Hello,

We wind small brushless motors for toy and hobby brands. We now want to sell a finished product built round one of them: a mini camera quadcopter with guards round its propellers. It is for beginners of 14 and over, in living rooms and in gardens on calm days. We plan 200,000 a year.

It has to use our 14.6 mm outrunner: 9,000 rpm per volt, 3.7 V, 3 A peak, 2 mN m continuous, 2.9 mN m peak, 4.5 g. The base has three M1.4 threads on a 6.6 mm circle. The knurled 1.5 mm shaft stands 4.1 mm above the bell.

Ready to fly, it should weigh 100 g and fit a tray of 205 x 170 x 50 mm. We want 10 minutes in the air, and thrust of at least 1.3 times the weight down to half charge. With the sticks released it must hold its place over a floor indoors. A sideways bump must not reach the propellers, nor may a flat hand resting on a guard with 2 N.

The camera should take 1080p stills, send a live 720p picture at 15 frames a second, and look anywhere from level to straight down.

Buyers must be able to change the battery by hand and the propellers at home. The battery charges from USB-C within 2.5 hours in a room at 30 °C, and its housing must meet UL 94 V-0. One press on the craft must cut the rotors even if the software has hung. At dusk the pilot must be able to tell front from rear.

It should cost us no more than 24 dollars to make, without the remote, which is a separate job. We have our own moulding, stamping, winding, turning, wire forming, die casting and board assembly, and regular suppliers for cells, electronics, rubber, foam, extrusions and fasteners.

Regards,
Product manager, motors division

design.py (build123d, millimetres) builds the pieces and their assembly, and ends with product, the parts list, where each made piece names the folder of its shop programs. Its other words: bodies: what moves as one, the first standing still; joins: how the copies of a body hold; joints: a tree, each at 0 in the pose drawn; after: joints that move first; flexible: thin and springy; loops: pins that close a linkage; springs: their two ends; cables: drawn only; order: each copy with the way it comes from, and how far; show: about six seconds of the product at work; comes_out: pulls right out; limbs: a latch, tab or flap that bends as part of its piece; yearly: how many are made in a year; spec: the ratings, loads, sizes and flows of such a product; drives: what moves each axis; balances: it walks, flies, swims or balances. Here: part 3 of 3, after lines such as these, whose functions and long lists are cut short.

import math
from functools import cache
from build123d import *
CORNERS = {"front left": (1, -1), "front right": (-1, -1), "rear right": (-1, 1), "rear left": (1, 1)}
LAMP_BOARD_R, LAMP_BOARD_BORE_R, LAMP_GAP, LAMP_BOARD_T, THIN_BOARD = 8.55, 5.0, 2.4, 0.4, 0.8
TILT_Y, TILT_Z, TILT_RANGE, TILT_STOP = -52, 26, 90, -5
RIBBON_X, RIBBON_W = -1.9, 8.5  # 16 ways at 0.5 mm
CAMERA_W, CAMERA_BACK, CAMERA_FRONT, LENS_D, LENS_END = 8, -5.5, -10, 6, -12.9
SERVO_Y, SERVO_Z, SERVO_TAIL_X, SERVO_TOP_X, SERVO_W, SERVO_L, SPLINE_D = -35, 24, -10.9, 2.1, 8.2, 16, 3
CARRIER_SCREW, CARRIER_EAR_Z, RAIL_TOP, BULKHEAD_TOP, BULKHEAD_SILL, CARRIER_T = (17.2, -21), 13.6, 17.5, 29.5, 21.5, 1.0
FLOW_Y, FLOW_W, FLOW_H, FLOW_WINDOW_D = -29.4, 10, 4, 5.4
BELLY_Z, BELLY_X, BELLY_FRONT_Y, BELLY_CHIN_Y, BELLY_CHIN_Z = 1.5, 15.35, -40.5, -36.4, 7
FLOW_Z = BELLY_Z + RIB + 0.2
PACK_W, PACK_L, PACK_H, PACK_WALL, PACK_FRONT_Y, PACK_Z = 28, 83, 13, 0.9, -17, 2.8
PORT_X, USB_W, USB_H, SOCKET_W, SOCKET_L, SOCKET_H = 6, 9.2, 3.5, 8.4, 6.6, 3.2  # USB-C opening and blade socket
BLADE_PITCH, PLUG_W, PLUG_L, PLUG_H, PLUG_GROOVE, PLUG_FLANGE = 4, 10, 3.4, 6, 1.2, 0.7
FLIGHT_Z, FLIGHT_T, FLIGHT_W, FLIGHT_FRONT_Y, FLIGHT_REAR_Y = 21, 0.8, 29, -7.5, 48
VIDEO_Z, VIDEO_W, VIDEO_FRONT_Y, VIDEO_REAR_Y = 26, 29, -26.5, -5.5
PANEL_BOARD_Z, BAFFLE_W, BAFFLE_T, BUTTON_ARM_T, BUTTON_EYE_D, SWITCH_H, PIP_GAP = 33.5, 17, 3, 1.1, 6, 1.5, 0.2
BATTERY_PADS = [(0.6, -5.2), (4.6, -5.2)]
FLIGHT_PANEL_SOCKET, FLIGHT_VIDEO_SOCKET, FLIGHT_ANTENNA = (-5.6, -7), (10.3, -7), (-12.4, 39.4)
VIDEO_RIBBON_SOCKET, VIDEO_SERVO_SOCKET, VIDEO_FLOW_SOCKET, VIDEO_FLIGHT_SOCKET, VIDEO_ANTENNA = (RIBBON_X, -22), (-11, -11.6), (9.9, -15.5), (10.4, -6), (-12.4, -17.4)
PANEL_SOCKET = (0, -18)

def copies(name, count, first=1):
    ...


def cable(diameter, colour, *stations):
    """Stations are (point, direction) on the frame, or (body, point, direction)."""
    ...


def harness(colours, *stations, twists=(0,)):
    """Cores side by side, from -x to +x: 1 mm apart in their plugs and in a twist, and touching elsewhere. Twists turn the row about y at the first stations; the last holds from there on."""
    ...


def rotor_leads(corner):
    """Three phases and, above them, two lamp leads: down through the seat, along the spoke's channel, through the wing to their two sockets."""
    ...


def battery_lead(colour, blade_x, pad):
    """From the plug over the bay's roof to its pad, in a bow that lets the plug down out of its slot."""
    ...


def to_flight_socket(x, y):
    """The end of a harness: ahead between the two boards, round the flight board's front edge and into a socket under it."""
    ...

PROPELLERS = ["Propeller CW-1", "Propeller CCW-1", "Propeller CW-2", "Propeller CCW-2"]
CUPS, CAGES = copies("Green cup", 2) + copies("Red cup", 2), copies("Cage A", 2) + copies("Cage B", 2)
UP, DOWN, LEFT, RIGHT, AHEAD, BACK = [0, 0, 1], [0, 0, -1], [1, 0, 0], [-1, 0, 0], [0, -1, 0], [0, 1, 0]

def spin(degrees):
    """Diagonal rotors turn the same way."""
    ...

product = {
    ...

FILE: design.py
    # Rails
    #   VBAT 3.7 V, 5.3 A in hover, 12 A peak in all: cell > 15 A fuse and 18 A protection on the charge board > pack socket > battery plug > two 20 AWG leads > flight board
    #   VSW 3.7 V: VBAT behind the flight board's shunt R8, by which the processor holds that peak, and its main switch Q1; feeds the motor drivers, the rotor lamps and the converter
    #   +3V3, 0.15 A: regulator on the flight board, switched with Q1; processor, motion sensor, barometer, radio, panel lamps
    #   VIDEO 3.3 V, 0.65 A: buck-boost converter U12 on the flight board, steady down to 2.5 V > J8, four-core lead > video board; Wi-Fi processor, camera, flow sensor, servo
    #   VBUS 5 V, 0.7 A: USB-C on the pack, for its charger, whose lamp shows in the window beside it
    # Loads and inputs
    #   Motors, 3 A peak each: drivers U5 to U8 with three half bridges each, sockets J3 to J6, three 28 AWG leads in each inboard spoke; sensorless, no brake
    #   Rotor lamps, 18 mA a rotor: Q3, sockets J10 to J13, two leads in the same spoke
    #   Tilt servo, 0.2 A: video board J3, three-core lead; camera: J2, ribbon past the pod's axis; flow sensor: J4, four-core lead
    #   Power and stop button, icon lamps: flight board J7, five-core lead; a press toggles U10, which opens Q1 and so cuts all four drives without the processor
    # Leads end at their sockets' mouths, without the plugs and without the dabs of hot-melt that hold them in the spokes and along the walls
    "cables": [
        *(lead for corner in CORNERS.values() for lead in rotor_leads(corner)),
        battery_lead("black", PORT_X - BLADE_PITCH / 2, BATTERY_PADS[0]),
        battery_lead("red", PORT_X + BLADE_PITCH / 2, BATTERY_PADS[1]),
        # Ribbon, servo and flow leads each have a loop to hold them by. The camera's ribbon is RIBBON_W wide and given by its thickness
        cable(0.3, "#b06a1c", ("pod", (RIBBON_X + 0.5, TILT_Y + CAMERA_BACK, TILT_Z + 3.2), BACK), ("pod", (RIBBON_X, TILT_Y, TILT_Z + 0.6), BACK),
              ((RIBBON_X, BELLY_FRONT_Y, BULKHEAD_TOP + 1.5), (0, 1, 0.3)), ((RIBBON_X, SERVO_Y + 2, BULKHEAD_TOP + 2.3), (0, 1, -0.1)), ((RIBBON_X, -29, 27), DOWN), ((RIBBON_X, -29, 20), DOWN),
              ((RIBBON_X, -27, 18), BACK), ((RIBBON_X, -25, 20), UP), ((RIBBON_X, -25, 23.4), UP), ((*VIDEO_RIBBON_SOCKET, VIDEO_Z - 0.6), BACK)),
        *harness(("#8a4a20", "red", "orange"), ((SERVO_TAIL_X + 1.7, SERVO_Y + SERVO_W / 2, 20), BACK), ((-9.2, -27.6, 17), DOWN), ((-9.6, -25, 14.2), BACK), ((-10.2, -22.2, 17), UP),
                 ((-10.8, -20.4, 22.2), (0, 1, 1)), ((*VIDEO_SERVO_SOCKET, VIDEO_Z - 1.4), BACK)),
        *harness(("green", "yellow", "black", "red"), ((0, FLOW_Y + 2.6, FLOW_Z + FLOW_H + 2), UP), ((3.6, -24.6, 13.6), (0.7, 0, 1)), ((7.6, -27.8, 18.6), (0.4, 0, 1)),
                 ((9.6, -24.6, 22.4), (0.2, 1, 0.6)), ((*VIDEO_FLOW_SOCKET, VIDEO_Z - 1.4), BACK)),
        # These two join pin 1 to pin 1, and are plugged into their upper boards on the bench. The panel's sockets face each other, so its lead makes a half twist.
        *harness(("green", "yellow", "black", "red"), ((*VIDEO_FLIGHT_SOCKET, VIDEO_Z + THIN_BOARD + 1.4), BACK), ((VIDEO_FLIGHT_SOCKET[0], -2.4, VIDEO_Z), DOWN), *to_flight_socket(*FLIGHT_VIDEO_SOCKET)),
        *harness(("red", "green", "yellow", "black", "white"), ((*PANEL_SOCKET, PANEL_BOARD_Z - 1.4), BACK), ((-0.8, -10, 31.2), (-0.2, 1, 0)), ((-2.4, -3.4, 31.6), (-0.2, 1, -0.1)), ((-4.4, 0.6, 27.6), DOWN),
                 *to_flight_socket(*FLIGHT_PANEL_SOCKET), twists=(0, 90, 180)),
        # Quarter-wave antennas along the right wall, soldered at one end and open at the other
        cable(0.6, "grey", ((*FLIGHT_ANTENNA, FLIGHT_Z + FLIGHT_T), (0, 0, 1)), ((-12, 33, 28), (0, -1, 0.2)), ((-12.2, 10, 31.5), (0, -1, 0.15))),
        cable(0.6, "black", ((*VIDEO_ANTENNA, VIDEO_Z + THIN_BOARD), (0, 0, 1)), ((-14, -22.5, 28.6), (-0.1, -1, 0)), ((-13.8, SERVO_Y, 27.2), AHEAD), ((-13.8, -46, 27.2), AHEAD)),
    ],
    "order": [
        {"put": ["Frame-1"]},
        {"put": ["Icon panel-1", "Light bar-1"], "from": UP, "travel": 8},
        {"put": ["Power button-1"], "from": DOWN, "travel": 40},
        {"group": "panel", "steps": [{"put": ["Panel board-1"]}, {"put": ["Light baffle-1"], "from": UP, "travel": 6}]},
        {"put": ["@panel"], "from": DOWN, "travel": 40},
        {"put": copies("Screw", 2), "from": DOWN, "travel": 40},
        {"put": copies("Lamp board", 4), "from": UP, "travel": 20},
        *({"put": [f"Motor stator-{k}", f"Motor bell-{k}"], "from": UP, "travel": 20} for k in range(1, 5)),
        {"put": copies("Motor screw", 12), "from": DOWN, "travel": 12},
        {"put": CUPS, "from": UP, "travel": 22},
        {"group": "video", "steps": [{"put": ["Video board-1"]}, *({"put": [name], "from": UP, "travel": 5} for name in ("Video processor-1", "Thermal tape-1", "Heat spreader-1"))]},
        {"put": ["@video"], "from": DOWN, "travel": 28},
        {"put": copies("Screw", 2, 3), "from": DOWN, "travel": 30},
        {"group": "pod", "steps": [{"put": ["Pod shell-1"]}, {"put": ["Camera module-1"], "from": AHEAD, "travel": 12}, {"put": ["Lens bezel-1"], "from": AHEAD, "travel": 6},
                                   {"put": ["Lens window-1"], "from": AHEAD, "travel": 4}, {"put": ["Pod cover-1"], "from": LEFT, "travel": 16}, {"put": ["Tilt spring-1"], "from": LEFT, "travel": 6}]},
        {"group": "servo", "steps": [{"put": ["Servo case-1", "Servo output-1"]}, {"put": ["Crank-1"], "from": LEFT, "travel": 6}, {"put": ["Horn screw-1"], "from": LEFT, "travel": 8}]},
        {"group": "camera", "steps": [{"put": ["Camera carrier-1"]}, {"put": ["Flow module-1"], "from": DOWN, "travel": 8}, {"put": ["@servo"], "from": UP, "travel": 24}, {"put": ["@pod"], "from": UP, "travel": 20},
                                      {"put": ["Pivot screw-1"], "from": LEFT, "travel": 8}, {"put": ["Pivot screw-2"], "from": RIGHT, "travel": 8},
                                      {"put": ["Link-1"], "from": LEFT, "travel": 8}, {"put": copies("Pivot screw", 2, 3), "from": LEFT, "travel": 10}]},
        # Ribbon, servo and flow leads are plugged in from below once the unit is screwed in; all three sockets lie open under the video board.
        {"put": ["@camera"], "from": DOWN, "travel": 40},
        {"put": copies("Screw", 2, 11), "from": DOWN, "travel": 20},
        # The battery plug's leads are soldered to the flight board on the bench; all the board's sockets lie open on its underside.
        {"group": "flight", "steps": [{"put": ["Flight board-1"]}, {"put": copies("Grommet", 4), "from": UP, "travel": 5}, *({"put": [name], "from": UP, "travel": 5} for name in ("Barometer ring-1", "Barometer pad-1"))]},
        {"put": ["@flight"], "from": DOWN, "travel": 28},
        {"put": copies("Board screw", 4), "from": DOWN, "travel": 28},
        {"put": ["Battery bay-1"], "from": DOWN, "travel": 20},
        {"put": copies("Screw", 2, 13), "from": DOWN, "travel": 20},
        {"put": ["Battery plug-1"], "from": DOWN, "travel": 12},
        {"put": ["Belly shell-1"], "from": DOWN, "travel": 20},
        {"put": copies("Screw", 6, 5), "from": DOWN, "travel": 18},
        {"put": [*copies("Foot pad", 4), "Warning label-1"], "from": DOWN, "travel": 5},
        {"put": PROPELLERS, "from": UP, "travel": 12},
        *({"put": [name], "from": UP, "travel": 12} for name in CAGES),
        {"group": "battery", "steps": [{"put": ["Battery tray-1"]}, {"group": "charger", "steps": [{"put": ["Charge board-1"]}, {"put": ["Pack socket-1"], "from": UP, "travel": 5}]},
                                       {"put": ["@charger"], "from": UP, "travel": 10}, {"put": ["Cell-1"], "from": UP, "travel": 14},
                                       {"put": ["Thermistor-1"], "from": UP, "travel": 8}, {"put": ["Battery lid-1"], "from": UP, "travel": 10}]},
        {"put": ["@battery"], "from": BACK, "travel": PACK_L + 2},
    ],
    "show": [
        {"light": True, "seconds": 0.5},
        {"move": spin(720), "seconds": 1.5, "steady": True},
        {"move": {**spin(2160), "camera tilt": TILT_RANGE}, "seconds": 2.3, "steady": True},
        {"move": {**spin(3600), "camera tilt": 0}, "seconds": 2.3, "steady": True},
    ],
    "spec": {"size": [184, 154, 42], "grams": 100, "volts": 3.7, "watts": 20, "run_hours": 0.17},
}
